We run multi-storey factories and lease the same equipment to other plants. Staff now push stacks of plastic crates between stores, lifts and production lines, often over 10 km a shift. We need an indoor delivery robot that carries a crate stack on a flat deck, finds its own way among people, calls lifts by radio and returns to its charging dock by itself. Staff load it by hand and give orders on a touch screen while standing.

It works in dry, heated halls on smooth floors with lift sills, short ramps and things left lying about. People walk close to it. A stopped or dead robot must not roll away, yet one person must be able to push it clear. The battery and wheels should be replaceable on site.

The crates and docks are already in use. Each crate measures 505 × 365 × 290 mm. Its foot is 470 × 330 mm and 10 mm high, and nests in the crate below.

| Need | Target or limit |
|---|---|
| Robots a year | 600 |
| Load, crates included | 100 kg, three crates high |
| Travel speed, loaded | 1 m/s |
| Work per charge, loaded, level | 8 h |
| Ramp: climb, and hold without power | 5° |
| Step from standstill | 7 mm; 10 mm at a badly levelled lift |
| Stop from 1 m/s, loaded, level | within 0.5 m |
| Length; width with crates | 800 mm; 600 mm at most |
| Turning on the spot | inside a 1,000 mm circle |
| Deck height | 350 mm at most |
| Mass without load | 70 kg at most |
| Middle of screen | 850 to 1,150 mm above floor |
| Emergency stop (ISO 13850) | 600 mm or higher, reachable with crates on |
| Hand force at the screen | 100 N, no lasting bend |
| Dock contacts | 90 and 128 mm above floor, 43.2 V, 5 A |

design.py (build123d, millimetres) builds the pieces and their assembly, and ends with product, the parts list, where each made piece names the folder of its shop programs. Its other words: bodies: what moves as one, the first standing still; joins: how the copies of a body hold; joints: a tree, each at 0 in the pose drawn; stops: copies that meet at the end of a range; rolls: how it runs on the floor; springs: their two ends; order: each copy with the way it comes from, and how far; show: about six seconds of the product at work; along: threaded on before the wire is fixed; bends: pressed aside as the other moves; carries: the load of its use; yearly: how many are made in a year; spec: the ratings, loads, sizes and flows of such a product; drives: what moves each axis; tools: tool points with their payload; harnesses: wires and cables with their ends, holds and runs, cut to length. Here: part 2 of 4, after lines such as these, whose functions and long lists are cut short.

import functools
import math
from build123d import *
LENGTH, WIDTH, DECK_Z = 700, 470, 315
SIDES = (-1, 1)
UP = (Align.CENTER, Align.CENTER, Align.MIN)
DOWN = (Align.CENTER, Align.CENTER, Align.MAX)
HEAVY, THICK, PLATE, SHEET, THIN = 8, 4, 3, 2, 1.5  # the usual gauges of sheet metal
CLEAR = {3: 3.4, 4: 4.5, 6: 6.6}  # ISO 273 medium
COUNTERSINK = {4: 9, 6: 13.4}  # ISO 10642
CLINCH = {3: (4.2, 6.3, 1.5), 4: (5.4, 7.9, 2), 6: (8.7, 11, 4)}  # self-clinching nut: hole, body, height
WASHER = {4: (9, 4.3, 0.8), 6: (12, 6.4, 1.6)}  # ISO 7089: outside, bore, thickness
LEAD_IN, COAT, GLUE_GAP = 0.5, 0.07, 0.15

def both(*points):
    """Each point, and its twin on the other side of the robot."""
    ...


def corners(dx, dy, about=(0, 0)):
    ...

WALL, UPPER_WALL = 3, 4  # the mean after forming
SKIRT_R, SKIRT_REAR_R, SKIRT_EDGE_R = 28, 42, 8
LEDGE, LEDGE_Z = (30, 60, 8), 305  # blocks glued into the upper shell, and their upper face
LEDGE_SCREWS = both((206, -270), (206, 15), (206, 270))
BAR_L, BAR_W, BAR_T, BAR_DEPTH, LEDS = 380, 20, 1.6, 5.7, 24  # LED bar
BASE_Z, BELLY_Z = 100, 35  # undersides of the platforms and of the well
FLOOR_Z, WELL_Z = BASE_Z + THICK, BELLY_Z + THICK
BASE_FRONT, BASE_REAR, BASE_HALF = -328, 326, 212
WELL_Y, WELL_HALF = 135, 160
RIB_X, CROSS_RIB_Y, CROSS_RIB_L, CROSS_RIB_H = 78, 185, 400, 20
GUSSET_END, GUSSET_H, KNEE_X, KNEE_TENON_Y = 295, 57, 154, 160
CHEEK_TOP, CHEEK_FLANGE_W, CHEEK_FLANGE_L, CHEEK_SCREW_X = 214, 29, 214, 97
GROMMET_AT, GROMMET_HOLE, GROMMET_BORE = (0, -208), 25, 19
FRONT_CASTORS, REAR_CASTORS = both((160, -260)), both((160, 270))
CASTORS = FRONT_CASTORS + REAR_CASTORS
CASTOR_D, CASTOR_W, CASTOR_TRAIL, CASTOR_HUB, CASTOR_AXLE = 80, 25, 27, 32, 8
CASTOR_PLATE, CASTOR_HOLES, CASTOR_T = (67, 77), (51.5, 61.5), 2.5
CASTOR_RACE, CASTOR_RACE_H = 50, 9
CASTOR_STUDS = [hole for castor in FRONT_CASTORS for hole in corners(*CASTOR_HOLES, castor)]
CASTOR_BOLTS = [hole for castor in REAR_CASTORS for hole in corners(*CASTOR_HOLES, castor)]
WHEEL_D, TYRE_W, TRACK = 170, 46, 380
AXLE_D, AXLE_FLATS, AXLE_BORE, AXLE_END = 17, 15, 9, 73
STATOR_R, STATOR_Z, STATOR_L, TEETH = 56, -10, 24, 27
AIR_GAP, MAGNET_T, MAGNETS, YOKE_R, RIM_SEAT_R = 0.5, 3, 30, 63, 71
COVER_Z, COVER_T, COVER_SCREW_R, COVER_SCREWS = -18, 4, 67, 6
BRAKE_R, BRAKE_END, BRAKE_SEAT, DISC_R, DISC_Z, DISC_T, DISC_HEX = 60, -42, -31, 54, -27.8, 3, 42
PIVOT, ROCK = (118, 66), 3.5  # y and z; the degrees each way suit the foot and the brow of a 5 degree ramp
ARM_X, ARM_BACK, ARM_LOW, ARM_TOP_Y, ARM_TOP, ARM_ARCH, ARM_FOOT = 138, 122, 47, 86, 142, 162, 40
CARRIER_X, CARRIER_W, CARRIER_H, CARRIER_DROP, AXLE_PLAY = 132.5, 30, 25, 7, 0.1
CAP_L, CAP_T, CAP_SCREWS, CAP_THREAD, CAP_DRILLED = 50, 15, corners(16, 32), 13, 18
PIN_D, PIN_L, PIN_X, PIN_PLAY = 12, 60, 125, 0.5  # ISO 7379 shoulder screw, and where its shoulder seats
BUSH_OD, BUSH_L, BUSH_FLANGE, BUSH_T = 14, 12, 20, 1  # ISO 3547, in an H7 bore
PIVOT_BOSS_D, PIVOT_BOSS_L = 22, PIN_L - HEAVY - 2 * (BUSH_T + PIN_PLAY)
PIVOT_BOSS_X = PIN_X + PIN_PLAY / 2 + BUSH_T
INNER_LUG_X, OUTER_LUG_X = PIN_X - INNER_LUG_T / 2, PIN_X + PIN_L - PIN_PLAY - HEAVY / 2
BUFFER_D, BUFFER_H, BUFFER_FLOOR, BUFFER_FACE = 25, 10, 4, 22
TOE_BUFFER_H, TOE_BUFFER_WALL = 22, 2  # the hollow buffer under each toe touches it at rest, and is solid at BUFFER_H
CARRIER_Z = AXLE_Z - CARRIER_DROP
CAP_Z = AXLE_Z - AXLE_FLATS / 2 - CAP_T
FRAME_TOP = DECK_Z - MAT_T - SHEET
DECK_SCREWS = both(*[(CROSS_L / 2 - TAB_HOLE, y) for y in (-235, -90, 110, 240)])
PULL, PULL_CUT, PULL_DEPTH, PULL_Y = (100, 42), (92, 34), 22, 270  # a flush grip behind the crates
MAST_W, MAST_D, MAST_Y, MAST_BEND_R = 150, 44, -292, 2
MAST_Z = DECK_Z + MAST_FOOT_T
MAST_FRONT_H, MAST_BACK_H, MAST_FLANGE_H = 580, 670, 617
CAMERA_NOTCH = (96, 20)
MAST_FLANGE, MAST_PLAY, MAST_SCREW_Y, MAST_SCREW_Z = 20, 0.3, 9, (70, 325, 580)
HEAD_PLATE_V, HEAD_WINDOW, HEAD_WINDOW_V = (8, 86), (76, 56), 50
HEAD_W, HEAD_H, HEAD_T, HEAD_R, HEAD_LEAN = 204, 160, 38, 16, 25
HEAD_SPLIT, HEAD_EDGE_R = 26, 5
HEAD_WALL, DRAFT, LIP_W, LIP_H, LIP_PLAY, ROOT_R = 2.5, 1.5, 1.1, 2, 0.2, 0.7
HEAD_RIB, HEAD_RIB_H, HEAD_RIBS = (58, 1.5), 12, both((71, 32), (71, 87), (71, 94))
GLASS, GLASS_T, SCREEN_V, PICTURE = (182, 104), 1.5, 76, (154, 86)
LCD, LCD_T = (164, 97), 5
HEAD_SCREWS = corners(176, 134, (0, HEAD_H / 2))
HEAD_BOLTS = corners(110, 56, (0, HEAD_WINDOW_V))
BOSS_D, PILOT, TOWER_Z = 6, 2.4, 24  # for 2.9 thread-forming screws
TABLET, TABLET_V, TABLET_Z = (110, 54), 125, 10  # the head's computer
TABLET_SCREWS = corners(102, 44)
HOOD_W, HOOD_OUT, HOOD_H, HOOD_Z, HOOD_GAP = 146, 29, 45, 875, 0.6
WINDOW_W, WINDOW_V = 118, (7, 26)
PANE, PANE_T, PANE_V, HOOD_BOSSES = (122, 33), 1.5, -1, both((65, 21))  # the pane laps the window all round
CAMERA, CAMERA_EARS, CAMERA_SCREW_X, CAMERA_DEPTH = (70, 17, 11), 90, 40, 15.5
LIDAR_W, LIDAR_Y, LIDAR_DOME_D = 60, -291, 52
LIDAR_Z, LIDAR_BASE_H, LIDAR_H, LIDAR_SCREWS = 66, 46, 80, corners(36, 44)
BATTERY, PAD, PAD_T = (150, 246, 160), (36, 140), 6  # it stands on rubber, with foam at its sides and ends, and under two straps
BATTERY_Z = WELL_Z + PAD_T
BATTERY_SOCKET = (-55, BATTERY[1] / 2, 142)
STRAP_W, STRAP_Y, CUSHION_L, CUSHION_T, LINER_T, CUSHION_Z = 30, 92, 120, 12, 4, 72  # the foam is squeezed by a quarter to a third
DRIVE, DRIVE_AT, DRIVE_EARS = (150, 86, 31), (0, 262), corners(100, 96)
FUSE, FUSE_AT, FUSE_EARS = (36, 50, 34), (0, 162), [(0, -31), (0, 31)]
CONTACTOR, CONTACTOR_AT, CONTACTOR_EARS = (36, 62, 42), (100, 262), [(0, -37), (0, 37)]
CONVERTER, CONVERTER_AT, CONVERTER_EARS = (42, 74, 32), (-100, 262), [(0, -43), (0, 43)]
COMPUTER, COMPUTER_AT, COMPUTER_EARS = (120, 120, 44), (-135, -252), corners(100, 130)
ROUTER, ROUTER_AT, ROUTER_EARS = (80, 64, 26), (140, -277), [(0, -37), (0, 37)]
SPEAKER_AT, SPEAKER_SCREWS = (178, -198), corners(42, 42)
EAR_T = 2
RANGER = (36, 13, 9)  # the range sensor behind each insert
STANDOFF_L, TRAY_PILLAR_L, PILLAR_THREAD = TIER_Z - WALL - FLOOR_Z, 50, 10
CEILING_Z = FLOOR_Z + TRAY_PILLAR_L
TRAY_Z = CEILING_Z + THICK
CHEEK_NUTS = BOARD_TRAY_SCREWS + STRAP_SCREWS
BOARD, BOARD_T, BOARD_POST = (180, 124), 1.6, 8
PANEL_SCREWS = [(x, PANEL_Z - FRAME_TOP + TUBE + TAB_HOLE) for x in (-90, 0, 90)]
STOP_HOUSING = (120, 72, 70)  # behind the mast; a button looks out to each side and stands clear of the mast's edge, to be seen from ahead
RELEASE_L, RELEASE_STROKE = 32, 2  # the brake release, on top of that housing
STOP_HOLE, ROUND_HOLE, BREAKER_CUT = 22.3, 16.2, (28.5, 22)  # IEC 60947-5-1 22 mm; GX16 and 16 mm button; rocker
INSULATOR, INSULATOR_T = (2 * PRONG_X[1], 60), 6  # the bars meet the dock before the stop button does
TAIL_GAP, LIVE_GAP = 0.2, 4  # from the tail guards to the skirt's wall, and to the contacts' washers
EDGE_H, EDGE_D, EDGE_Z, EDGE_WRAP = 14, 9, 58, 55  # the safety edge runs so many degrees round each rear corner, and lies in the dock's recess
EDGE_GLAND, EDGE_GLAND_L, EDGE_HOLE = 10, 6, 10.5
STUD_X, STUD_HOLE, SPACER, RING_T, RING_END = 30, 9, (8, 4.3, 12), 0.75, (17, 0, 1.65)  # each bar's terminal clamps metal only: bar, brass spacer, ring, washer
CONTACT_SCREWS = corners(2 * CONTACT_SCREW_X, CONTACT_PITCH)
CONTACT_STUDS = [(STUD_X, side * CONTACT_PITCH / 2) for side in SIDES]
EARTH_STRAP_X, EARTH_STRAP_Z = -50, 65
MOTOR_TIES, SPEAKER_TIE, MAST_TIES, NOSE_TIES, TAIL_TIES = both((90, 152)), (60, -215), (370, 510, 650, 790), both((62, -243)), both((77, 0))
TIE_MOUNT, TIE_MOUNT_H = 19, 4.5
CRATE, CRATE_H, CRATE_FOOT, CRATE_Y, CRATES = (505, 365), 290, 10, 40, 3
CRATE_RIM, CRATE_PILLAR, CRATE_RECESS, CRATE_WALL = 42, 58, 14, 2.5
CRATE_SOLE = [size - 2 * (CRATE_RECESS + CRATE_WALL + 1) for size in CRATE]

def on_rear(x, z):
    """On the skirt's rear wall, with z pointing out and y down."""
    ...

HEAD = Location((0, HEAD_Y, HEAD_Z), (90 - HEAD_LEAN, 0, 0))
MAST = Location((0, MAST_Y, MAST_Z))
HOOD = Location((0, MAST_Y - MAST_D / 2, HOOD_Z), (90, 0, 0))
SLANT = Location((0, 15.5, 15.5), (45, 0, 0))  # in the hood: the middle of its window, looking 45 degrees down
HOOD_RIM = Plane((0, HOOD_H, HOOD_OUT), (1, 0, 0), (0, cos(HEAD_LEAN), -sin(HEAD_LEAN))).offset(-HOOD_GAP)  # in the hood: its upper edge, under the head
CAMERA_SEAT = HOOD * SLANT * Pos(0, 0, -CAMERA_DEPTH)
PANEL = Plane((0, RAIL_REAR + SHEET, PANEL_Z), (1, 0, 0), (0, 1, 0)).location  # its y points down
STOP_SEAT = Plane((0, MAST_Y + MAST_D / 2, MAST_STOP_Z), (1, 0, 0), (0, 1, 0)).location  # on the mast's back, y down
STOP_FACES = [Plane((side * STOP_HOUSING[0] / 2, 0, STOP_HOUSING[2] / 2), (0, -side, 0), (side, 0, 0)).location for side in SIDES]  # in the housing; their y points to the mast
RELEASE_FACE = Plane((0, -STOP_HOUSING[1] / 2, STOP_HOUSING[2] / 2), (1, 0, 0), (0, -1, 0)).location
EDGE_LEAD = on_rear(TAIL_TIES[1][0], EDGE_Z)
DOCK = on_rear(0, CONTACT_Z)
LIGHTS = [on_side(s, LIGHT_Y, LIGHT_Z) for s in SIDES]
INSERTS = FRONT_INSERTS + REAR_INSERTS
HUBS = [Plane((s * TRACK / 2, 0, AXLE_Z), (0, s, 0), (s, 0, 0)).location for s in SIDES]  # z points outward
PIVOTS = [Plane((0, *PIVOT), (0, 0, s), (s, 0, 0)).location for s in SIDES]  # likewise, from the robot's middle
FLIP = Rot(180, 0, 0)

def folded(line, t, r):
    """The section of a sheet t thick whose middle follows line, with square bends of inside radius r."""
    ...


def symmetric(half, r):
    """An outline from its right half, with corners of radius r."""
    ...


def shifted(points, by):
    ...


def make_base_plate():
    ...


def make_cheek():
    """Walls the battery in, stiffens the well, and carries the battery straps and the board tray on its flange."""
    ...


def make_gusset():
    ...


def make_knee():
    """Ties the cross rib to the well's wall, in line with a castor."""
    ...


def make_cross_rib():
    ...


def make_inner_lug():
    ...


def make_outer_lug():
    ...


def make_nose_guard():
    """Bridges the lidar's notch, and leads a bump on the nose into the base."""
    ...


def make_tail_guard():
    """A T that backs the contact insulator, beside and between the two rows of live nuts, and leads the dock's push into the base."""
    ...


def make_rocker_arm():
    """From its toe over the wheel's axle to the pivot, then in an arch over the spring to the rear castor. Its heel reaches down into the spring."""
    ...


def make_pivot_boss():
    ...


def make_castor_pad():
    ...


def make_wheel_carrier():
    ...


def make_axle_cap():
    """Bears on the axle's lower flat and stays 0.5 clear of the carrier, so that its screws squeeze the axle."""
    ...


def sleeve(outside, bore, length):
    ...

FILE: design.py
def make_mast():
    side, front, corner = (MAST_W - THIN) / 2, (THIN - MAST_D) / 2, MAST_BEND_R + THIN + 1
    with BuildPart() as mast:
        with BuildSketch():
            add(folded([(-side, MAST_D / 2), (-side, front), (side, front), (side, MAST_D / 2)], THIN, MAST_BEND_R))
        extrude(amount=MAST_BACK_H + 20)
        split(bisect_by=Plane(MAST.inverse() * HEAD), keep=Keep.BOTTOM)  # the head leans on its sides
        with Locations((0, -MAST_D / 2, MAST_FRONT_H)):
            Box(MAST_W, 2 * corner, 50, align=UP, mode=Mode.SUBTRACT)
            Box(CAMERA_NOTCH[0], 2 * corner, CAMERA_NOTCH[1], align=DOWN, mode=Mode.SUBTRACT)
        with Locations([Location((0, MAST_SCREW_Y, z), (0, 90, 0)) for z in MAST_SCREW_Z]):
            Hole(CLEAR[3] / 2)
        with Locations([MAST.inverse() * HOOD * Pos(x, y) for x, y in HOOD_BOSSES]):
            Hole(CLEAR[3] / 2, 2 * THIN)
    return mast.part


def make_mast_back():
    side, back = MAST_W / 2 - 1.5 * THIN - MAST_PLAY, (MAST_D - THIN) / 2
    with BuildPart() as cover:
        with BuildSketch(Plane.XY.offset(0.5)):
            add(folded([(-side, MAST_D / 2 - MAST_FLANGE), (-side, back), (side, back), (side, MAST_D / 2 - MAST_FLANGE)], THIN, THIN))
        extrude(amount=MAST_BACK_H - 0.5)
        with Locations(both((side, 0, MAST_FLANGE_H))):  # the flanges end under the head plate
            Box(6, 2 * MAST_D, 100, align=UP, mode=Mode.SUBTRACT)
        with Locations([Location((0, MAST_SCREW_Y, z), (0, 90, 0)) for z in MAST_SCREW_Z]):
            Hole(CLINCH[3][0] / 2)
        with BuildSketch(MAST.inverse() * STOP_SEAT):  # opens into the stop housing
            RectangleRounded(STOP_HOUSING[0] - 8, STOP_HOUSING[1] - 8, 4)
        extrude(amount=-THIN, mode=Mode.SUBTRACT)
    return cover.part


def make_stop_housing():
    """A folded box with welded corners; its open rim lies on z = 0, against the mast's back."""
    wide, high, deep = STOP_HOUSING
    floor, relief = deep - THIN / 2, 2 * THIN + 1
    with BuildPart() as housing:
        for plane, across, along in ((Plane.XZ, wide, high), (Plane.YZ, high, wide)):
            side = (across - THIN) / 2
            with BuildSketch(plane):
                add(folded([(-side, 0), (-side, floor), (side, floor), (side, 0)], THIN, THIN))
            extrude(amount=along / 2 - relief, both=True)
            with BuildSketch(plane):  # past the reliefs, the walls run on to the corners
                with Locations(both((side, 0))):
                    Rectangle(THIN, deep - relief, align=(Align.CENTER, Align.MIN))
            extrude(amount=along / 2 - THIN - MAST_PLAY, both=True)
        with Locations(STOP_FACES):
            Hole(STOP_HOLE / 2, 2 * THIN)
        with Locations(RELEASE_FACE):
            Hole(ROUND_HOLE / 2, 2 * THIN)
    return housing.part


def make_head_plate():
    low, high = HEAD_PLATE_V
    with BuildPart() as plate:
        with BuildSketch():
            with Locations((0, (low + high) / 2)):
                Rectangle(MAST_W - 2 * THIN, high - low)
            with Locations((0, HEAD_WINDOW_V)):
                RectangleRounded(*HEAD_WINDOW, 8, mode=Mode.SUBTRACT)
            with Locations(HEAD_BOLTS):
                Circle(4 / 2, mode=Mode.SUBTRACT)
        extrude(amount=THICK)
    return plate.part


def make_camera_bracket():
    wide, narrow = MAST_W / 2 - THIN, CAMERA_EARS / 2 + 1
    with BuildPart() as bracket:
        with BuildSketch():
            add(symmetric([(wide, -32), (wide, -16), (narrow, -16), (narrow, CAMERA[1] / 2)], 1))
            with Locations(both((CAMERA_SCREW_X, 0))):
                Circle(3 / 2, mode=Mode.SUBTRACT)
        extrude(amount=PLATE)
    return bracket.part


# ---------------------------------------------------------------- head
def head_plan(inset=0):
    with BuildSketch() as outline:
        with Locations((0, HEAD_H / 2)):
            RectangleRounded(HEAD_W - 2 * inset, HEAD_H - 2 * inset, HEAD_R - inset)
    return outline.sketch


def head_half(to, wall=0):
    """The head from its seam to its back (0) or to its face (HEAD_T), or with wall the room in that half."""
    way = 1 if to > HEAD_SPLIT else -1
    with BuildPart() as half:
        with BuildSketch(Plane.XY.offset(HEAD_SPLIT)):
            add(head_plan(wall))
        extrude(amount=to - HEAD_SPLIT - way * wall, taper=DRAFT)
        fillet(half.edges().group_by(Axis.Z)[-1 if way > 0 else 0], HEAD_EDGE_R - wall)
    return half.part


def screw_wells():
    """The four wells in the head's back that its screws lie in."""
    with BuildPart() as wells:
        with BuildSketch():
            with Locations(HEAD_SCREWS):
                Circle(3.8)
        extrude(amount=TOWER_Z - 2, taper=1)
    return wells.part


def boss_roots(part, z):
    return part.edges().filter_by(lambda e: e.is_closed and abs(e.center().Z - z) < 0.01)


def pilot_holes(places, z, depth):
    """Cored holes for thread-forming screws, from z upward."""
    with BuildPart() as holes:
        with BuildSketch(Plane.XY.offset(z)):
            with Locations(places):
                Circle(PILOT / 2)
        extrude(amount=depth, taper=0.6)
    return holes.part


def make_head_back():
    with BuildPart() as back:
        add(head_half(0))
        add(head_half(0, HEAD_WALL), mode=Mode.SUBTRACT)
        with BuildSketch(Plane.XY.offset(HEAD_SPLIT)):  # lip that locates the bezel
            add(head_plan(HEAD_WALL - LIP_W))
            add(head_plan(HEAD_WALL), mode=Mode.SUBTRACT)
        extrude(amount=LIP_H)
        for places, r, top in ((HEAD_SCREWS, 5.8, TOWER_Z), (shifted(TABLET_SCREWS, (0, TABLET_V)), BOSS_D / 2, TABLET_Z)):
            with BuildSketch(Plane.XY.offset(HEAD_WALL)):
                with Locations(places):
                    Circle(r)
            extrude(amount=top - HEAD_WALL, taper=1)
        fillet(boss_roots(back.part, HEAD_WALL), ROOT_R)
        with BuildSketch(Plane.XY.offset(HEAD_WALL)):  # ribs where it overhangs the mast
            with Locations(HEAD_RIBS):
                Rectangle(*HEAD_RIB)
        extrude(amount=HEAD_RIB_H, taper=1)
        add(screw_wells(), mode=Mode.SUBTRACT)
        with Locations([(x, y + TABLET_V, TABLET_Z) for x, y in TABLET_SCREWS]):
            Hole(PILOT / 2, TABLET_Z - HEAD_WALL)
        with Locations(HEAD_SCREWS):
            Hole(CLEAR[3] / 2)
        with BuildSketch():
            with Locations((0, HEAD_WINDOW_V)):
                RectangleRounded(HEAD_WINDOW[0] - 2, HEAD_WINDOW[1] - 2, 7)
            with Locations(HEAD_BOLTS):
                Circle(CLEAR[4] / 2)
        extrude(amount=HEAD_WALL, mode=Mode.SUBTRACT)
    return back.part


def glass_recess():
    with BuildPart() as recess:
        with BuildSketch(Plane.XY.offset(HEAD_T)):
            with Locations((0, SCREEN_V)):
                RectangleRounded(GLASS[0] + 0.6, GLASS[1] + 0.6, 3.3)
        extrude(amount=-GLASS_T)
    return recess.part


def make_head_bezel():
    inside = HEAD_T - HEAD_WALL
    with BuildPart() as bezel:
        add(head_half(HEAD_T))
        add(head_half(HEAD_T, HEAD_WALL), mode=Mode.SUBTRACT)
        with BuildSketch(Plane.XY.offset(HEAD_SPLIT)):  # rebate for the back's lip
            add(head_plan(HEAD_WALL - LIP_W - LIP_PLAY))
        extrude(amount=LIP_H + 0.3, mode=Mode.SUBTRACT)
        with BuildSketch(Plane.XY.offset(inside)):  # ledge under the glass
            with Locations((0, SCREEN_V)):
                RectangleRounded(GLASS[0] + 4, GLASS[1] + 4, 5)
        extrude(amount=-1)
        add(glass_recess(), mode=Mode.SUBTRACT)
        with BuildSketch(Plane.XY.offset(HEAD_T)):
            with Locations((0, SCREEN_V)):
                RectangleRounded(LCD[0] + 1, LCD[1] + 1, 1)
        extrude(amount=-5, mode=Mode.SUBTRACT)
        with BuildSketch(Plane.XY.offset(inside)):
            with Locations(HEAD_SCREWS):
                Circle(BOSS_D / 2 + 0.2)
        extrude(amount=TOWER_Z - inside, taper=1)
        fillet(boss_roots(bezel.part, inside), ROOT_R)
        add(pilot_holes(HEAD_SCREWS, TOWER_Z, inside - TOWER_Z - 1), mode=Mode.SUBTRACT)
    return bezel.part


def hood_body(wall=0):
    """The hood before its top is cut to the head, or with wall the room in it. y is up, z forward."""
    low, out, top = wall * math.sqrt(2), HOOD_OUT - wall, HOOD_H + wall
    with BuildPart() as body:
        with BuildSketch(Plane.YZ):
            Polygon((low, 0), (top + 1, 0), (top, out), (low + out, out), align=None)
        extrude(amount=HOOD_W, both=True)
        with BuildSketch():
            Rectangle(HOOD_W - 2 * wall, 4 * HOOD_H)
        extrude(amount=HOOD_OUT + 1, taper=DRAFT, mode=Mode.INTERSECT)
        fillet([e for e in body.edges() if e.center().Z > 1 and e.center().Y < HOOD_H - 1], 3.5 - wall)
    return body.part


def make_camera_hood():
    with BuildPart() as bosses:
        with BuildSketch():
            with Locations(HOOD_BOSSES):
                Circle(BOSS_D / 2)
        extrude(amount=HOOD_OUT, taper=-1)
        split(bisect_by=Plane(SLANT).offset(-1), keep=Keep.BOTTOM)
    with BuildPart() as hood:
        add(hood_body())
        add(hood_body(HEAD_WALL), mode=Mode.SUBTRACT)
        split(bisect_by=HOOD_RIM, keep=Keep.BOTTOM)  # the head closes it above
        add(bosses.part)
        add(pilot_holes(HOOD_BOSSES, 0, 16), mode=Mode.SUBTRACT)
        with BuildSketch():
            with Locations((0, sum(WINDOW_V) / 2)):
                RectangleRounded(WINDOW_W, WINDOW_V[1] - WINDOW_V[0], 2)
        extrude(amount=HOOD_OUT, taper=1, mode=Mode.SUBTRACT)
    return hood.part


def make_camera_window():
    with BuildPart() as pane:
        with BuildSketch():
            RectangleRounded(*PANE, 2)
        extrude(amount=PANE_T)
    return pane.part


# ---------------------------------------------------------------- bought: hub wheel, z outward from the tyre's middle
def turned(*profile):
    with BuildPart() as part:
        with BuildSketch(Plane.XZ):
            Polygon(*profile, align=None)
        revolve(axis=Axis.Z)
    return part.part


def make_hub_axle():
    r, bore = AXLE_D / 2, AXLE_BORE / 2
    with BuildPart() as axle:
        add(turned((bore, -AXLE_END), (r - LEAD_IN, -AXLE_END), (r, LEAD_IN - AXLE_END), (r, -15), (11, -15), (11, 9), (10, 9), (10, 11), (7.5, 11), (7.5, 19.5), (0, 19.5), (0, -9), (bore, -9)))
        with Locations([(0, side * (AXLE_FLATS / 2 + 2), -AXLE_END) for side in SIDES]):
            Box(AXLE_D, 4, AXLE_END + BRAKE_SEAT, align=UP, mode=Mode.SUBTRACT)
        with Locations((r, 0, -12.5)):  # the leads enter the bore here
            Box(12, 8, 4, mode=Mode.SUBTRACT)
    return axle.part


def make_hub_stator():
    top = STATOR_Z + STATOR_L
    with BuildPart() as stator:
        add(turned((11, STATOR_Z), (17, STATOR_Z), (17, -2), (35, -2), (35, STATOR_Z), (40, STATOR_Z), (40, top), (35, top), (35, 2), (17, 2), (17, 8), (11, 8)))
        with BuildSketch(Plane.XY.offset(STATOR_Z)):
            with PolarLocations(47, TEETH):
                Rectangle(16, 4.5)
            with PolarLocations(STATOR_R - 1.2, TEETH):
                Rectangle(1.8, 10.5)
        extrude(amount=STATOR_L)
    return stator.part


def make_hub_winding():
    with BuildPart() as coil:
        with BuildSketch(Plane.YZ.offset(41)):
            with Locations((0, STATOR_Z + STATOR_L / 2)):
                RectangleRounded(9, STATOR_L + 7, 3)
                Rectangle(4.5, STATOR_L, mode=Mode.SUBTRACT)
        extrude(amount=12.5)
    with BuildPart() as winding:
        with PolarLocations(0, TEETH):
            add(coil.part)
        with Locations((0, 0, STATOR_Z - 4.5)):  # the phases run on from coil to coil
            add(sleeve(88, 84, 2))
    return winding.part


def make_hub_magnet_ring():
    with BuildPart() as ring:
        with BuildSketch(Plane.XY.offset(STATOR_Z)):
            Circle(YOKE_R)
            Circle(STATOR_R + AIR_GAP + MAGNET_T, mode=Mode.SUBTRACT)
            with PolarLocations(STATOR_R + AIR_GAP, MAGNETS):
                Rectangle(MAGNET_T + 1, 10.5, align=(Align.MIN, Align.CENTER))
        extrude(amount=STATOR_L)
    return ring.part


def make_hub_rotor():
    with BuildPart() as cup:
        add(turned((YOKE_R, COVER_Z), (RIM_SEAT_R, COVER_Z), (RIM_SEAT_R, 23), (30, 23), (26, 25), (0, 25), (0, 21), (14, 21), (14, 20), (16, 20), (16, 11), (20, 11), (22, 20), (YOKE_R, 20)))
        with Locations((0, 0, COVER_Z)):
            with PolarLocations(COVER_SCREW_R, COVER_SCREWS):
                Hole(4 / 2, 9)
    return cup.part


def make_hub_cover():
    out = COVER_Z - COVER_T
    with BuildPart() as cover:
        add(turned((15, -28), (20, -28), (20, out), (RIM_SEAT_R - 0.2, out), (RIM_SEAT_R - 0.2, COVER_Z), (YOKE_R, COVER_Z), (YOKE_R, COVER_Z + 2), (YOKE_R - 3, COVER_Z + 2),
                   (YOKE_R - 3, COVER_Z), (24, COVER_Z), (24, -15), (17.5, -15), (17.5, -25), (15, -25)))
        with BuildSketch(Plane.XY.offset(out)):  # this hexagon drives the brake disc
            RegularPolygon(DISC_HEX / 2, 6, major_radius=False)
            Circle(19, mode=Mode.SUBTRACT)
        extrude(amount=-6)
        with PolarLocations(COVER_SCREW_R, COVER_SCREWS):
            Hole(CLEAR[4] / 2)
    return cover.part


def make_hub_brake():  # drawn released, with its coil, springs and armature as one with the magnet body
    """Keyed to the axle by the flats. Without current, its springs clamp the disc against the back plate."""
    armature, plate, top = DISC_Z - 0.2, DISC_Z + DISC_T + 0.2, COVER_Z - COVER_T - 0.5
    with BuildPart() as brake:
        add(turned((0, BRAKE_END), (BRAKE_R - 1, BRAKE_END), (BRAKE_R, BRAKE_END + 1), (BRAKE_R, top), (28, top), (28, plate), (DISC_R + 1.5, plate),
                   (DISC_R + 1.5, armature), (28, armature), (28, BRAKE_SEAT), (0, BRAKE_SEAT)))
        with BuildSketch(Plane.XY.offset(BRAKE_END)):
            Circle((AXLE_D + AXLE_PLAY) / 2)
            Rectangle(2 * AXLE_D, AXLE_FLATS + AXLE_PLAY, mode=Mode.INTERSECT)
        extrude(amount=BRAKE_SEAT - BRAKE_END, mode=Mode.SUBTRACT)
    return brake.part


def make_hub_brake_disc():
    with BuildPart() as disc:
        with BuildSketch(Plane.XY.offset(DISC_Z)):
            Circle(DISC_R)
            RegularPolygon((DISC_HEX + 0.1) / 2, 6, major_radius=False, mode=Mode.SUBTRACT)
        extrude(amount=DISC_T)
    return disc.part


def make_hub_seal():
    """Drawn free: its rim presses into the cover, and its lip onto the axle."""
    lip = AXLE_D / 2 - 0.6
    return turned((15.2, 0), (15.2, 2.5), (13.5, 2.5), (13.5, 1), (10, 1), (9.2, 2.5), (lip, 1.8), (9, 0))


def make_hub_sensor_board():
    with BuildPart() as board:
        with Locations((0, 0, STATOR_Z - 1.2)):
            add(sleeve(78, 26, 1.2))
            with PolarLocations(36, 3, angular_range=48):  # Hall sensors
                Box(3, 4, 1.5, align=DOWN)
            with Locations((0, 21)):  # encoder chip, over the code ring
                Box(5, 5, 1, align=DOWN)
    return board.part


def make_tyre():
    with BuildPart() as tyre:
        Cylinder(WHEEL_D / 2, TYRE_W)
        fillet(tyre.edges().filter_by(GeomType.CIRCLE), 7)
        Hole(RIM_SEAT_R)
        with Locations((0, 0, -9), (0, 0, 7)):
            add(sleeve(WHEEL_D + 2, WHEEL_D - 4, 2), mode=Mode.SUBTRACT)
    return tyre.part


# ---------------------------------------------------------------- bought: castor, hanging from z = 0 and trailing toward +y
CASTOR_AXIS = Location((0, CASTOR_TRAIL, CASTOR_D / 2 - BASE_Z), (0, 90, 0))


def make_castor_plate():
    crown = 2 * CASTOR_T + CASTOR_RACE_H + 0.2
    with BuildPart() as plate:
        with BuildSketch():
            RectangleRounded(*CASTOR_PLATE, 6)
            with Locations(corners(*CASTOR_HOLES)):
                Circle(8.2 / 2, mode=Mode.SUBTRACT)
        extrude(amount=-CASTOR_T)
        add(turned((0, -CASTOR_T), (0, -crown - 2.4), (5, -crown - 2.4), (7.4, -crown), (5, -crown), (5, -6.8), (23, -6.8), (18, -CASTOR_T)))  # upper race and king pin
    return plate.part


def make_castor_fork():
    top, wide = -CASTOR_T - CASTOR_RACE_H, CASTOR_HUB + 2 * CASTOR_T
    axle_z = CASTOR_AXIS.position.Z
    with BuildPart() as fork:
        with BuildSketch(Plane.XZ):
            leg = (wide - CASTOR_T) / 2
            add(folded([(-leg, -BASE_Z), (-leg, top - CASTOR_T / 2), (leg, top - CASTOR_T / 2), (leg, -BASE_Z)], CASTOR_T, 4))
        extrude(amount=CASTOR_D, both=True)
        with BuildSketch(Plane.YZ) as side:
            Polygon((-23, top), (-23, top - 9), (CASTOR_TRAIL - 5, axle_z - 10), (CASTOR_TRAIL + 14, axle_z - 10), (23, top - 12), (23, top), align=None)
            fillet(side.vertices().group_by(Axis.Y)[0], 9)
        extrude(amount=wide, both=True, mode=Mode.INTERSECT)
        with Locations((0, 0, top)):  # lower race
            Cone(CASTOR_RACE / 2, 23, CASTOR_RACE_H / 2, align=UP)
            Hole(5.1, CASTOR_RACE_H)
        with Locations(CASTOR_AXIS):
            Cylinder(CASTOR_AXLE / 2, wide + 12)
        with BuildSketch(CASTOR_AXIS * Pos(0, 0, wide / 2), CASTOR_AXIS * FLIP * Pos(0, 0, wide / 2)):  # bolt head and nut
            RegularPolygon(6.5, 6, major_radius=False)
        extrude(amount=5)
    return fork.part


def make_castor_wheel():
    with BuildPart() as wheel:
        Cylinder(CASTOR_D / 2, CASTOR_W)
        fillet(wheel.edges().filter_by(GeomType.CIRCLE), 4)
        with Locations([(0, 0, side * CASTOR_W / 2) for side in SIDES]):
            Cylinder(CASTOR_D / 3, 15, mode=Mode.SUBTRACT)
        Cylinder(9, CASTOR_HUB - 0.4)
        Hole(CASTOR_AXLE / 2 + 0.1)
    return wheel.part


# ---------------------------------------------------------------- bought: electric units
# Their sockets: plug, middle of the mouth, the way out, the way along the pins.
SOCKETS = {
    "Battery": {"out": ("XT60", BATTERY_SOCKET, (0, 1, 0), (0, 0, 1)), "data": ("JST XH 3", (55, 10 - BATTERY[1] / 2, BATTERY[2]), (0, 0, 1), (1, 0, 0))},
    "Servo drive": {
        "supply": ("XT60", (58, 14, DRIVE[2]), (0, 0, 1), (0, 1, 0)),
        "can": ("JST XH 3", (10, -30, DRIVE[2]), (0, 0, 1), (1, 0, 0)),
        **{f"phases {s}": ("MR60", (s * 62, -DRIVE[1] / 2, 14), (0, -1, 0), (1, 0, 0)) for s in SIDES},
        **{f"encoder {s}": ("JST XH 7", (s * 37, -DRIVE[1] / 2, 20), (0, -1, 0), (1, 0, 0)) for s in SIDES},
    },
    "Contactor": {"coil": ("JST XH 4", (-12, -5, CONTACTOR[2]), (0, 0, 1), (0, 1, 0))},
    "Converter": {"io": ("pluggable 5.08 5", (0, -22, CONVERTER[2]), (0, 0, 1), (1, 0, 0))},
    "Computer": {
        "usb": ("USB-A", (COMPUTER[0] / 2, -42, 24), (1, 0, 0), (0, 1, 0)),
        "lan": ("RJ45", (COMPUTER[0] / 2, -12, 13), (1, 0, 0), (0, 1, 0)),
        "sound": ("JST XH 2", (COMPUTER[0] / 2, 6, 12), (1, 0, 0), (0, 1, 0)),
        "lidar": ("RJ45", (COMPUTER[0] / 2, 30, 28), (1, 0, 0), (0, 1, 0)),
        "com": ("JST XH 3", (COMPUTER[0] / 2, 50, 30), (1, 0, 0), (0, 1, 0)),
        "supply": ("JST VH 2", (COMPUTER[0] / 2, 50, 12), (1, 0, 0), (0, 1, 0)),
    },
    "Router": {
        "head": ("RJ45", (-ROUTER[0] / 2, -16, 13), (-1, 0, 0), (0, 1, 0)),
        "lan": ("RJ45", (-ROUTER[0] / 2, 10, 13), (-1, 0, 0), (0, 1, 0)),
        "supply": ("JST XH 2", (-28, ROUTER[1] / 2, 16), (0, 1, 0), (1, 0, 0)),
    },
    "Lidar": {
        "lan": ("RJ45", (-6, LIDAR_W / 2, 9), (0, 1, 0), (1, 0, 0)),
        "supply": ("JST XH 2", (10, LIDAR_W / 2, 12), (0, 1, 0), (1, 0, 0)),
    },
    "Head computer": {
        "lan": ("RJ45", (-20, -TABLET[1] / 2, 8.6), (0, -1, 0), (1, 0, 0)),
        "supply": ("JST XH 2", (0, -TABLET[1] / 2, 5.6), (0, -1, 0), (1, 0, 0)),
        "screen": ("FFC 40", (28, -TABLET[1] / 2, 3), (0, -1, 0), (1, 0, 0)),
    },
    "Screen": {"in": ("FFC 40", (28, 22, -LCD_T - 1.5), (0, -1, 0), (1, 0, 0))},
    "Depth camera": {"usb": ("USB-C", (20, -CAMERA[1] / 2, 5.5), (0, -1, 0), (1, 0, 0))},
    "LED bar": {"in": ("JST PH 2", (5, 0, BAR_T + 3), (1, 0, 0), (0, 1, 0))},
    "Range sensor": {"io": ("JST PH 3", (RANGER[0] / 2, 0, -5), (1, 0, 0), (0, 1, 0))},
    "Tail sensor": {"io": ("JST PH 3", (RANGER[0] / 2, 0, -5), (1, 0, 0), (0, 1, 0))},
    "Safety edge": {"io": ("JST PH 2", (0, 0, -EDGE_GLAND_L), (0, 0, -1), (1, 0, 0))},
    "Stop button contacts": {"io": ("JST XH 4", (0, 15, -21), (0, 1, 0), (1, 0, 0))},
    "Release button": {"io": ("JST PH 4", (0, 0, -RELEASE_L), (0, 0, -1), (1, 0, 0))},
}
MOUTHS = {  # width, height and depth of each plug's socket
    "XT60": (15.9, 8.6, 8), "JST XH 2": (7.7, 6.1, 5), "JST XH 3": (10.2, 6.1, 5), "JST XH 4": (12.7, 6.1, 5), "JST XH 7": (20.2, 6.1, 5),
    "JST VH 2": (8.3, 8.9, 7), "JST PH 2": (6.2, 4.9, 4.5), "JST PH 3": (8.2, 4.9, 4.5), "JST PH 4": (10.2, 4.9, 4.5),
    "MR60": (19.4, 8.4, 8), "pluggable 5.08 5": (25.9, 15.4, 8), "RJ45": (12, 7, 13), "USB-A": (12.5, 5, 12), "USB-C": (8.6, 2.8, 6.5), "FFC 40": (21, 0.6, 3),
}
BULLETS = {"XT60": (2, 7.2), "MR60": (3, 6)}  # count and pitch of their round contacts
# Two-pole screw terminals that take their wires from above: the middle of each pair.
TERMINALS = {"Fuse holder": {"in": (0, -17, FUSE[2]), "out": (0, 17, FUSE[2])}, "Contactor": {"in": (4, -22, CONTACTOR[2]), "out": (4, 22, CONTACTOR[2])}}
TERMINAL_PITCH = 12


def mouths(unit):
    """The hollows of a unit's sockets and terminals."""
    with BuildPart() as hollows:
        for plug, at, out, row in SOCKETS.get(unit, {}).values():
            with Locations(Plane(at, row, out).location):
                Box(*MOUTHS[plug], align=DOWN)
                if plug in BULLETS:
                    with GridLocations(BULLETS[plug][1], 0, BULLETS[plug][0], 1):
                        Cylinder(2, MOUTHS[plug][2], align=DOWN, mode=Mode.SUBTRACT)
        for at in TERMINALS.get(unit, {}).values():
            with Locations(at):
                with GridLocations(TERMINAL_PITCH, 0, 2, 1):
                    Box(6, 6, 10, align=DOWN)
    return hollows.part


def cased_unit(unit, size, ears, screw, fins=0):
    """A case that stands on z = 0, with a screw flange at each end and cooling grooves in its top."""
    with BuildPart() as case:
        with BuildSketch():
            RectangleRounded(size[0], size[1], 3)
        extrude(amount=size[2])
        with BuildSketch():
            RectangleRounded(2 * ears[-1][0] + 14, 2 * ears[-1][1] + 9, 3)
            with Locations(ears):
                Circle(CLEAR[screw] / 2, mode=Mode.SUBTRACT)
        extrude(amount=EAR_T)
        if fins:
            with Locations((0, 0, size[2])):
                with GridLocations(6, 0, fins, 1):
                    Box(3, size[1], 4, align=DOWN, mode=Mode.SUBTRACT)
        add(mouths(unit), mode=Mode.SUBTRACT)
    return case.part


def make_battery():
    with BuildPart() as battery:
        Box(*BATTERY, align=UP)
        fillet(battery.edges(), 5)
        with Locations((0, 0, BATTERY[2])):  # its strap handle, lying flat
            Box(24, 130, 7, align=UP)
            Box(24, 100, 4, align=UP, mode=Mode.SUBTRACT)
        add(mouths("Battery"), mode=Mode.SUBTRACT)
    return battery.part


def make_aerial():
    with BuildPart() as aerial:
        with BuildSketch(Plane.YZ):  # SMA elbow
            Circle(4)
        extrude(amount=18)
        with Locations((18, 0, -6)):
            Cone(5, 3.5, 105, align=UP)
    return aerial.part


def make_lidar():
    with BuildPart() as lidar:
        with BuildSketch():
            RectangleRounded(LIDAR_W, LIDAR_W, 4)
        extrude(amount=LIDAR_BASE_H)
        with Locations((0, 0, LIDAR_BASE_H)):
            Cone(LIDAR_DOME_D / 2 - 3, LIDAR_DOME_D / 2 + 2, LIDAR_H - LIDAR_BASE_H, align=UP)
        fillet(lidar.edges().group_by(Axis.Z)[-1], 3)
        with Locations(LIDAR_SCREWS):
            Hole(3 / 2, 6)
        add(mouths("Lidar"), mode=Mode.SUBTRACT)
    return lidar.part

def skirt_sensor(unit, eye_x):
    """It looks along z; its adhesive gasket lies on z = 0, and keeps the emitter's light from the receiver."""
    with BuildPart() as sensor:
        Box(*RANGER, align=DOWN)
        with Locations(both((eye_x, 0))):
            Hole(2.5, 1)
        add(mouths(unit), mode=Mode.SUBTRACT)
    return sensor.part


def make_range_sensor():
    return skirt_sensor("Range sensor", 4)


def make_tail_sensor():
    """A line laser and its camera. The two flat fans rise 3 degrees, clear of the floor, and cover the robot's width from 100 behind the skirt."""
    return skirt_sensor("Tail sensor", 9)


def make_safety_edge():  # its switching chamber is drawn solid
    """A rubber strip across the tail and round both corners; the gland on its back, which holds its socket, reaches through the skirt."""
    x, y = WIDTH / 2 - SKIRT_REAR_R, LENGTH / 2 - SKIRT_REAR_R
    with BuildPart() as edge:
        with BuildSketch(on_rear(x, EDGE_Z) * Plane.YZ.location) as section:
            Rectangle(EDGE_H, EDGE_D, align=(Align.CENTER, Align.MIN))
            fillet(section.vertices().group_by(Axis.Y)[-1], 6)
        revolve(axis=Axis((x, y, 0), (0, 0, -1)), revolution_arc=EDGE_WRAP)
        extrude(section.sketch, amount=-x)
        mirror(about=Plane.YZ)
        with Locations(EDGE_LEAD):
            Cylinder(EDGE_GLAND / 2, EDGE_GLAND_L, align=DOWN)
        add(EDGE_LEAD * mouths("Safety edge"), mode=Mode.SUBTRACT)
    return edge.part


def make_depth_camera():
    with BuildPart() as camera:
        with BuildSketch():
            RectangleRounded(*CAMERA[:2], 3)
        extrude(amount=CAMERA[2])
        with BuildSketch():
            RectangleRounded(CAMERA_EARS, 11, 3)
            with Locations(both((CAMERA_SCREW_X, 0))):
                Circle(CLEAR[3] / 2, mode=Mode.SUBTRACT)
        extrude(amount=EAR_T)
        with Locations([(x, 0, CAMERA[2]) for x in (-25, -8, 8, 25)]):  # two infrared eyes, projector and colour lens
            Hole(3.5, 1)
        add(mouths("Depth camera"), mode=Mode.SUBTRACT)
    return camera.part


def make_screen():
    """The touch glass's black border on z = 0, with the panel behind it."""
    with BuildPart() as screen:
        with BuildSketch():
            RectangleRounded(*GLASS, 3)
            Rectangle(*PICTURE, mode=Mode.SUBTRACT)
        extrude(amount=GLASS_T)
        Box(*LCD, LCD_T, align=DOWN)
        with Locations(Vector(SOCKETS["Screen"]["in"][1]) + (0, 2.5, 0)):
            Box(26, 5, 3)
        add(mouths("Screen"), mode=Mode.SUBTRACT)
    return screen.part


def make_screen_glass():
    with BuildPart() as glass:
        Box(*PICTURE, GLASS_T, align=UP)
    return glass.part


def make_head_computer():
    with BuildPart() as board:
        with BuildSketch():
            RectangleRounded(*TABLET, 3)
            with Locations(TABLET_SCREWS):
                Circle(3.2 / 2, mode=Mode.SUBTRACT)
        extrude(amount=BOARD_T)
        for name, size in (("lan", (16, 21, 13.5)), ("supply", (10, 8, 8)), ("screen", (26, 5, 2.8))):
            with Locations((SOCKETS["Head computer"][name][1][0], (size[1] - TABLET[1]) / 2, BOARD_T)):
                Box(*size, align=UP)
        with Locations((14, 6, BOARD_T)):  # the processor's heat sink
            Box(28, 28, 3, align=UP)
            with GridLocations(4.4, 0, 7, 1):
                Box(1.6, 28, 9, align=UP)
        add(mouths("Head computer"), mode=Mode.SUBTRACT)
    return board.part


def make_led_bar():
    with BuildPart() as bar:
        Box(BAR_L, BAR_W, BAR_T, align=UP)
        with GridLocations(BAR_L / LEDS, 0, LEDS, 1):
            Box(5, 5, 1.6, align=DOWN)
        with Locations((1, 0, BAR_T)):
            Box(8, 8, 6, align=UP)
        add(mouths("LED bar"), mode=Mode.SUBTRACT)
    return bar.part


def make_speaker():
    """Its flange lies on z = 0 and it sounds toward -z."""
    with BuildPart() as speaker:
        with BuildSketch():
            RectangleRounded(52, 52, 5)
            Circle(22, mode=Mode.SUBTRACT)
            with Locations(SPEAKER_SCREWS):
                Circle(CLEAR[3] / 2, mode=Mode.SUBTRACT)
        extrude(amount=1)
        add(turned((0, 10), (8, 13), (21, 0), (23.5, 0), (21, 18), (20, 18), (20, 32), (0, 32)))  # cone, basket and magnet
        with Locations((-23, 0, 17)):  # solder tags
            Box(8, 10, 1)
    return speaker.part


def make_stop_body():
    with BuildPart() as body:
        add(turned((0, -13), (11, -13), (11, 0), (14.75, 0), (14.75, 10), (13.75, 11), (9.15, 11), (9.15, 5), (0, 5)))
    return body.part


def make_stop_head():
    with BuildPart() as head:
        add(turned((0, 10), (9, 10), (9, 20), (20, 20), (20, 39), (0, 39)))
        fillet(head.edges().group_by(Axis.Z)[-1], 9)
    return head.part


def make_stop_contacts():
    with BuildPart() as contacts:
        with Locations((0, 0, -13)):
            Box(30, 30, 15, align=DOWN)
        add(mouths("Stop button contacts"), mode=Mode.SUBTRACT)
    return contacts.part


def make_power_button():  # its latching plunger is drawn as one with its body
    with BuildPart() as button:
        add(turned((0, -26), (7, -26), (7, -15), (8, -15), (8, 0), (9, 0), (8.5, 2), (6.2, 2), (6.2, 1), (6, 1), (6, 2.3), (0, 2.3)))
        with Locations(both((2.5, 0, -26))):
            Box(0.5, 2.8, 7, align=DOWN)
    return button.part


def make_release_button():
    with BuildPart() as button:
        add(turned((0, -RELEASE_L), (7, -RELEASE_L), (7, -15), (8, -15), (8, 0), (9, 0), (8.5, 2), (6.1, 2), (6.1, -4 - RELEASE_STROKE), (0, -4 - RELEASE_STROKE)))
        add(mouths("Release button"), mode=Mode.SUBTRACT)
    return button.part


def make_release_plunger():
    return turned((0, -4), (6, -4), (6, 3.5), (5.5, 4), (0, 4))


def make_charge_socket():
    """GX16: its flange lies behind the panel, on z = 0."""
    with BuildPart() as socket:
        add(turned((0, -7.5), (8, -7.5), (8, -2.5), (9.5, -2.5), (9.5, 0), (8, 0), (8, 11.5), (6.6, 11.5), (6.6, 1), (0, 1)))
        with Locations(both((3.5, 0, -12))):
            Cylinder(1, 21.5, align=UP)
    return socket.part


def make_breaker():
    with BuildPart() as breaker:
        Box(31, 25, 2.2, align=UP)
        Box(BREAKER_CUT[0] - 0.3, BREAKER_CUT[1] - 0.3, 24, align=DOWN)
        with BuildSketch(Plane.XZ):  # snap wedges
            end = BREAKER_CUT[0] / 2 - 0.2
            Polygon((end, -SHEET), (end, -11), (end + 0.75, -3.4), align=None)
            mirror(about=Plane.YZ)
        extrude(amount=5, both=True)
        with BuildSketch(Plane.XZ):  # the rocker, switched on and drawn as one with the case
            Polygon((-12, 2), (12, 2), (12, 3), (0, 3.5), (-11, 7), align=None)
        extrude(amount=9.5, both=True)
        with Locations([(x, y, -24) for x, y in corners(TERMINAL_PITCH + 2, TERMINAL_PITCH)]):
            Box(0.8, 6.3, 9, align=DOWN)
    return breaker.part


def make_earth_strap():
    with BuildPart() as strap:
        with BuildSketch():
            with Locations((0, 10)):
                RectangleRounded(20, EARTH_STRAP_Z + 10, 3, align=(Align.CENTER, Align.MAX))
            Circle(CLEAR[4] / 2, mode=Mode.SUBTRACT)
        extrude(amount=2)
    return strap.part


# ---------------------------------------------------------------- bought: crate
def make_crate():
    long, wide = CRATE
    low, rim = CRATE_FOOT, CRATE_H - CRATE_RIM
    body = (long - 2 * CRATE_RECESS, wide - 2 * CRATE_RECESS)
    with BuildPart() as crate:
        with BuildSketch(Plane.XY.offset(low)):
            RectangleRounded(*body, 8)
        extrude(amount=CRATE_H - low)
        with BuildSketch(Plane.XY.offset(low)):  # hollow corner pillars
            RectangleRounded(long - 5, wide - 5, 8)
            Rectangle(long - 2 * CRATE_PILLAR, wide, mode=Mode.SUBTRACT)
            Rectangle(long, wide - 2 * CRATE_PILLAR, mode=Mode.SUBTRACT)
        extrude(amount=CRATE_H - low)
        with BuildSketch(Plane.XY.offset(rim)):  # the rim's band
            RectangleRounded(long - 9, wide - 9, 8)
        extrude(amount=CRATE_RIM)
        with BuildSketch(*[Plane.XY.offset(z) for z in (low, rim, rim + 14, CRATE_H - 4)]):  # four flanges all round
            RectangleRounded(long, wide, 10)
        extrude(amount=4)
        with Locations(both((long / 2 - 20, 0, rim))):  # webs across the band, near the corners
            Box(CRATE_WALL, wide - 1, CRATE_RIM, align=UP)
        with Locations((0, 0, low)):  # ribs on the ends
            with GridLocations(0, 130, 1, 2):
                Box(long - 8, CRATE_WALL, rim - low, align=UP)
        with Locations((0, 0, rim - 22)):  # grips
            Box(long - 6, 130, 22, align=UP)
        with BuildSketch():  # the foot nests in the crate below
            RectangleRounded(*CRATE_SOLE, 6)
        extrude(amount=low)
        with BuildSketch(Plane.XY.offset(low + 4)):
            RectangleRounded(body[0] - 2 * CRATE_WALL, body[1] - 2 * CRATE_WALL, 6)
        extrude(amount=CRATE_H, mode=Mode.SUBTRACT)
        with BuildSketch(Plane.XY.offset(3)):
            RectangleRounded(body[0] - 4 * CRATE_WALL - 2, body[1] - 4 * CRATE_WALL - 2, 4)
        extrude(amount=CRATE_H, mode=Mode.SUBTRACT)
    return crate.part


# ---------------------------------------------------------------- bought: standard parts
@functools.cache
def screw(standard, d, length):
    """Its head bears on z = 0 and its shank points to -z."""
    r = d / 2
    across, high = {"ISO7380": {4: (7.6, 2.2), 6: (10.5, 3.3)}, "ISO7045": {3: (5.6, 2.4)}, "ISO4762": {6: (10, 6)},
                    "TAPPING": {2.9: (5.5, 2.4)}, "ISO10642": {size: (head, 0) for size, head in COUNTERSINK.items()}}[standard][d]
    rim = across / 2
    if standard == "ISO10642":
        head = [(r, r - rim), (rim, 0)]
    elif standard == "ISO4762":
        head = [(r, 0), (rim, 0), (rim, high - 0.5), (rim - 0.5, high)]
    else:
        head = [(r, 0), (rim, 0), (rim, 0.2 * high), (0.85 * rim, 0.6 * high), (0.5 * rim, high)]
    with BuildPart() as part:
        add(turned((0, -length), (r - 0.4, -length), (r, 0.4 - length), *head, (0, high)))
        with BuildSketch(Plane.XY.offset(high)):
            if standard in ("ISO7045", "TAPPING"):
                Rectangle(2.6, 0.7)
                Rectangle(0.7, 2.6)
            else:
                RegularPolygon({4: 2.5, 6: 4}[d] / 2, 6, major_radius=False)
        extrude(amount=-0.4 * d, mode=Mode.SUBTRACT)
    return part.part


@functools.cache
def nut(d, flats, high):
    with BuildPart() as part:
        with BuildSketch():
            RegularPolygon(flats / 2, 6, major_radius=False)
            Circle(d / 2, mode=Mode.SUBTRACT)
        extrude(amount=high)
    return part.part


def locknut(d, flats, high, overall):
    with BuildPart() as part:
        add(nut(d, flats, high))
        add(turned((d / 2, high), (0.47 * flats, high), (0.4 * flats, overall), (d / 2, overall)))  # the collar round its nylon ring
    return part.part


def make_castor_bolt():
    with BuildPart() as bolt:
        with BuildSketch():
            RegularPolygon(10 / 2, 6, major_radius=False)
        extrude(amount=4)
        add(turned((0, -12), (2.4, -12), (3, -11.4), (3, 0), (0, 0)))
    return bolt.part


def make_castor_stud():
    return turned((0, 0), (3, 0), (3, 17.4), (2.4, 18), (0, 18))


@functools.cache
def clinch_nut(d):
    hole, body, high = CLINCH[d]
    return turned((d / 2, -0.9), (hole / 2, -0.9), (hole / 2, 0), (body / 2, 0), (body / 2, high), (d / 2, high))


def pillar(length):
    with BuildPart() as standoff:
        with BuildSketch():
            RegularPolygon(7 / 2, 6, major_radius=False)
        extrude(amount=length)
        with Locations((0, 0, 0), (0, 0, length)):
            Hole(4 / 2, PILLAR_THREAD)
    return standoff.part


def make_pivot_screw():
    """Its shoulder, ground to h8, ends on z = 0."""
    r, top = PIN_D / 2 - 0.01, PIN_L + 8
    with BuildPart() as pin:
        add(turned((0, -16), (4.1, -16), (5, -15.1), (5, -3), (4, -3), (4, 0), (r - 0.4, 0), (r, 0.4), (r, PIN_L), (9, PIN_L), (9, top - 0.7), (8.3, top), (0, top)))
        with BuildSketch(Plane.XY.offset(top)):
            RegularPolygon(6 / 2, 6, major_radius=False)
        extrude(amount=-5, mode=Mode.SUBTRACT)
    return pin.part


def make_pivot_bush():
    """As fitted: it is sold oversize, and takes its size from the bore."""
    r, out = PIN_D / 2 + 0.02, BUSH_OD / 2
    return turned((r, BUSH_T - BUSH_L), (out - 0.2, BUSH_T - BUSH_L), (out, BUSH_T - BUSH_L + 0.6), (out, 0), (BUSH_FLANGE / 2, 0), (BUSH_FLANGE / 2, BUSH_T), (r + 0.6, BUSH_T), (r, BUSH_T - 0.6))


def make_ring_terminal():
    with BuildPart() as ring:
        with BuildSketch():
            Circle(4)
            Rectangle(8, 2.8, align=(Align.MIN, Align.CENTER))
            Circle(4.3 / 2, mode=Mode.SUBTRACT)
        extrude(amount=RING_T)
        with BuildSketch(Plane(RING_END, z_dir=(-1, 0, 0))):  # the crimp barrel in its sleeve
            Circle(4.3 / 2)
        extrude(amount=10)
    return ring.part


def make_rocker_buffer():
    return turned((CLEAR[4] / 2, 0), (BUFFER_D / 2, 0), (BUFFER_FACE / 2, BUFFER_H), (4.5, BUFFER_H), (4.5, BUFFER_FLOOR), (CLEAR[4] / 2, BUFFER_FLOOR))


def make_toe_buffer():
    """A hollow barrel: its wall bulges as the toe comes down, until it lies folded."""
    end, belly, wall = BUFFER_FACE / 2, BUFFER_D / 2, TOE_BUFFER_WALL
    middle = (BUFFER_FLOOR + TOE_BUFFER_H - wall) / 2
    with BuildPart() as buffer:
        with BuildSketch(Plane.XZ):
            with BuildLine():
                Polyline((end - wall, BUFFER_FLOOR), (CLEAR[4] / 2, BUFFER_FLOOR), (CLEAR[4] / 2, 0), (end, 0), (end, BUFFER_FLOOR))
                ThreePointArc((end, BUFFER_FLOOR), (belly, middle), (end, TOE_BUFFER_H))
                Polyline((end, TOE_BUFFER_H), (4.5, TOE_BUFFER_H), (4.5, TOE_BUFFER_H - wall), (end - wall, TOE_BUFFER_H - wall))
                ThreePointArc((end - wall, TOE_BUFFER_H - wall), (belly - wall, middle), (end - wall, BUFFER_FLOOR))
            make_face()
        revolve(axis=Axis.Z)
    return buffer.part


def make_deck_pull():
    """Its flange lies on z = 0; the fingers hook under its front lip."""
    long, wide = PULL_CUT[0] - 0.4, PULL_CUT[1] - 0.4
    with BuildPart() as pull:
        with BuildSketch():
            RectangleRounded(long, wide, 4)
        extrude(amount=-PULL_DEPTH)
        with BuildSketch():
            RectangleRounded(long - 4, wide - 4, 2)
        extrude(amount=2 - PULL_DEPTH, mode=Mode.SUBTRACT)
        with BuildSketch():
            RectangleRounded(*PULL, 4)
            with Locations((0, 4)):
                RectangleRounded(long - 4, wide - 12, 2, mode=Mode.SUBTRACT)
        extrude(amount=2.5)
        with BuildSketch(Plane.XZ):  # snap wedges
            Polygon((long / 2, -SHEET), (long / 2, -11), (long / 2 + 0.8, -SHEET - 0.4), align=None)
            mirror(about=Plane.YZ)
        extrude(amount=8, both=True)
    return pull.part


def grommet(t):
    """Pushed in from above, over its tapered lip."""
    bore, hole, rim = GROMMET_BORE / 2, GROMMET_HOLE / 2, GROMMET_HOLE / 2 + 3
    return turned((bore + 1, -2), (hole - 0.5, -2), (hole + 1.5, 0), (hole, 0), (hole, t), (rim, t), (rim, t + 2), (bore + 1, t + 2), (bore, t + 1), (bore, -1))


def make_tie_mount():
    with BuildPart() as mount:
        Box(TIE_MOUNT, TIE_MOUNT, 1.5, align=UP)
        Box(6, 10, TIE_MOUNT_H, align=UP)
        with Locations((0, 0, 1.5)):  # the tie passes under the bridge
            Box(6, 5, 1.8, align=UP, mode=Mode.SUBTRACT)
    return mount.part


# ---------------------------------------------------------------- assembly
UNITS = {  # where the wired units stand
    "Battery": Pos(0, 0, BATTERY_Z),
    "Servo drive": Pos(*DRIVE_AT, FLOOR_Z),
    "Fuse holder": Pos(*FUSE_AT, FLOOR_Z) * Rot(0, 0, -90),
    "Contactor": Pos(*CONTACTOR_AT, FLOOR_Z),
    "Converter": Pos(*CONVERTER_AT, FLOOR_Z),
    "Computer": Pos(*COMPUTER_AT, TRAY_Z),
    "Router": Pos(*ROUTER_AT, TRAY_Z),
    "Lidar": Pos(0, LIDAR_Y, LIDAR_Z),
    "Head computer": HEAD * Pos(0, TABLET_V, TABLET_Z),
    "Screen": HEAD * Pos(0, SCREEN_V, HEAD_T - GLASS_T),
    "Depth camera": CAMERA_SEAT,
    "Release button": STOP_SEAT * RELEASE_FACE,
    "Safety edge": EDGE_LEAD,
}
CHANNELS = [light * Pos(0, 0, -WALL) * (FLIP if side > 0 else Rot(0, 180, 0)) for side, light in zip(SIDES, LIGHTS)]  # x to the rear, z inward
LED_BARS = [channel * Pos(0, 0, BAR_DEPTH) for channel in CHANNELS]
MAST_SCREWS = [Plane((s * MAST_W / 2, MAST_Y + MAST_SCREW_Y, MAST_Z + z), (0, 0, 1), (s, 0, 0)).location for z in MAST_SCREW_Z for s in SIDES]
MAST_INSIDE = MAST_Y - MAST_D / 2 + THIN
CONTACT_SEATS = [DOCK * Pos(x, y, -WALL) * FLIP for x, y in CONTACT_SCREWS]  # inside the shell
RINGS = [DOCK * Pos(x, y, INSULATOR_T - SPACER[2]) * Rot(0, 180, 0) for x, y in CONTACT_STUDS]
RANGERS = [insert * Pos(0, 0, -WALL) * Rot(0, 0, 180 * (insert.position.X > 0)) for insert in INSERTS]  # their sockets face the middle
SPEAKER_POSTS = shifted(SPEAKER_SCREWS, SPEAKER_AT)
SPEAKER_Z = CEILING_Z + BOARD_POST
WELL_ENDS = [Plane((0, s * (WELL_Y - THICK), CUSHION_Z), (1, 0, 0), (0, -s, 0)).location for s in SIDES]
WELL_SIDES = [Plane((s * RIB_X, 0, CUSHION_Z), (0, 1, 0), (-s, 0, 0)).location for s in SIDES]
EARTH = Plane((EARTH_STRAP_X, WELL_Y, EARTH_STRAP_Z), (-1, 0, 0), (0, 1, 0)).location
TAB_SEATS = [Pos(x, y, LEDGE_Z - LEDGE[2] - COAT) * Rot(0, 0, 180 * (x < 0)) for x, y in LEDGE_SCREWS]  # at their screws, x away from the rail
TAB_SEATS += [Pos(x, y, FRAME_TOP) * Rot(0, 0, 180 * (x > 0)) for x, y in DECK_SCREWS] + [PANEL * Pos(x, y, -SHEET) * Rot(0, 0, 90) for x, y in PANEL_SCREWS]
WASHER_T, NUT_H = WASHER[4][2], 3.2  # M4


def at(points, z, turn=Location()):
    return [Pos(x, y, z) * turn for x, y in points]


def handed(x, z):
    """A place on each side, with its x pointing outward."""
    return [Pos(side * x, 0, z) * Rot(0, 0, 90 - 90 * side) for side in SIDES]


def on_well(half):
    """Four places for upright ribs that point away from the well's walls."""
    return [Plane((x, y, BASE_Z), (0, y, 0), (y, 0, 0)).location for x, y in corners(2 * half, 2 * WELL_Y)]


def copies(piece, places):
    return [place * piece for place in places]


def on_pivots(x, turn=Location()):
    return [pivot * Pos(0, 0, x) * turn for pivot in PIVOTS]


TIE_MOUNTS = at(MOTOR_TIES, FLOOR_Z) + at([SPEAKER_TIE], TRAY_Z, Rot(0, 0, 90)) + [Location((0, MAST_INSIDE, z), (-90, 0, 0)) for z in MAST_TIES]
TIE_MOUNTS += at(NOSE_TIES, BASE_Z, FLIP) + [DOCK * Pos(x, y, -WALL) * FLIP for x, y in TAIL_TIES]

if __name__ == "__main__":
    m3x6, washer = screw("ISO7045", 3, 6), sleeve(*WASHER[4])
    m4x6, m4x8, m4x10 = (screw("ISO7380", 4, length) for length in (6, 8, 10))
    carriers, straps = both((CARRIER_X, 0)), [(0, end * STRAP_Y) for end in SIDES]
    assembly = Compound(children=[
        Location() * make_base_plate(),  # Base plate-1
        *copies(make_cheek(), handed(RIB_X, WELL_Z)),  # Cheek
        *copies(clinch_nut(4), at(CHEEK_NUTS, CHEEK_TOP - PLATE, FLIP)),  # Cheek nut
        *copies(make_gusset(), on_well(RIB_X + PLATE / 2)),  # Gusset
        *copies(make_knee(), on_well(KNEE_X)),  # Knee
        *copies(make_cross_rib(), [Location((0, s * CROSS_RIB_Y, BASE_Z), (90, 0, 0)) for s in SIDES]),  # Cross rib
        *copies(make_inner_lug(), [Pos(place) for place in both((INNER_LUG_X, *PIVOT))]),  # Inner lug
        *copies(make_outer_lug(), [Pos(place) for place in both((OUTER_LUG_X, *PIVOT))]),  # Outer lug
        Location((0, BASE_FRONT, FLOOR_Z), (90, 0, 0)) * make_nose_guard(),  # Nose guard-1
        *copies(make_tail_guard(), [DOCK * place for place in handed(0, -WALL - TAIL_GAP - THICK)]),  # Tail guard
        *copies(make_castor_plate(), at(CASTORS, BASE_Z)),  # Castor plate
        *copies(make_castor_fork(), at(CASTORS, BASE_Z)),  # Castor fork
        *copies(make_castor_wheel(), at(CASTORS, BASE_Z, CASTOR_AXIS)),  # Castor wheel
        *copies(make_castor_stud(), at(CASTOR_STUDS, FLOOR_Z, FLIP)),  # Castor stud
        *copies(sleeve(*WASHER[6]), at(CASTOR_STUDS + CASTOR_BOLTS, BASE_Z - CASTOR_T, FLIP)),  # Castor washer
        *copies(locknut(6, 10, 5.2, 7), at(CASTOR_STUDS, BASE_Z - CASTOR_T - WASHER[6][2], FLIP)),  # Castor nut
        *copies(make_castor_bolt(), at(CASTOR_BOLTS, BASE_Z - CASTOR_T - WASHER[6][2], FLIP)),  # Castor bolt
        *copies(make_hub_axle(), HUBS),  # Hub axle
        *copies(make_hub_stator(), HUBS),  # Hub stator
        *copies(make_hub_winding(), HUBS),  # Hub winding
        *copies(make_hub_sensor_board(), HUBS),  # Hub sensor board
        *copies(make_hub_rotor(), HUBS),  # Hub rotor
        *copies(make_hub_magnet_ring(), HUBS),  # Hub magnet ring
        *copies(make_hub_cover(), HUBS),  # Hub cover
        *copies(sleeve(48, 37, 1.8), [hub * Pos(0, 0, -15) for hub in HUBS]),  # Hub code ring
        *copies(sleeve(35, AXLE_D + 0.04, 10), [hub * Pos(0, 0, -25) for hub in HUBS]),  # Hub bearing 6003
        *copies(sleeve(32, 15.04, 9), [hub * Pos(0, 0, 11) for hub in HUBS]),  # Hub bearing 6002
        *copies(make_hub_seal(), [hub * Pos(0, 0, -28) for hub in HUBS]),  # Hub seal
        *copies(m4x10, [hub * Rot(0, 0, 360 * k / COVER_SCREWS) * Pos(COVER_SCREW_R, 0, COVER_Z - COVER_T) * FLIP for hub in HUBS for k in range(COVER_SCREWS)]),  # Hub screw
        *copies(make_hub_brake(), HUBS),  # Hub brake
        *copies(make_hub_brake_disc(), HUBS),  # Hub brake disc
        *copies(make_tyre(), HUBS),  # Tyre
        *copies(make_rocker_arm(), at(both((ARM_X, 0)), 0)),  # Rocker arm
        *copies(make_pivot_boss(), on_pivots(PIVOT_BOSS_X)),  # Pivot boss
        *copies(make_castor_pad(), at(REAR_CASTORS, BASE_Z)),  # Castor pad
        *copies(make_wheel_carrier(), at(carriers, CARRIER_Z)),  # Wheel carrier
        *copies(make_axle_cap(), at(carriers, CAP_Z)),  # Axle cap
        *copies(screw("ISO4762", 6, 25), at([p for carrier in carriers for p in shifted(CAP_SCREWS, carrier)], CAP_Z, FLIP)),  # Cap screw
        *copies(make_pivot_bush(), on_pivots(PIVOT_BOSS_X, FLIP) + on_pivots(PIVOT_BOSS_X + PIVOT_BOSS_L)),  # Pivot bush
        *copies(make_pivot_screw(), on_pivots(PIN_X)),  # Pivot screw
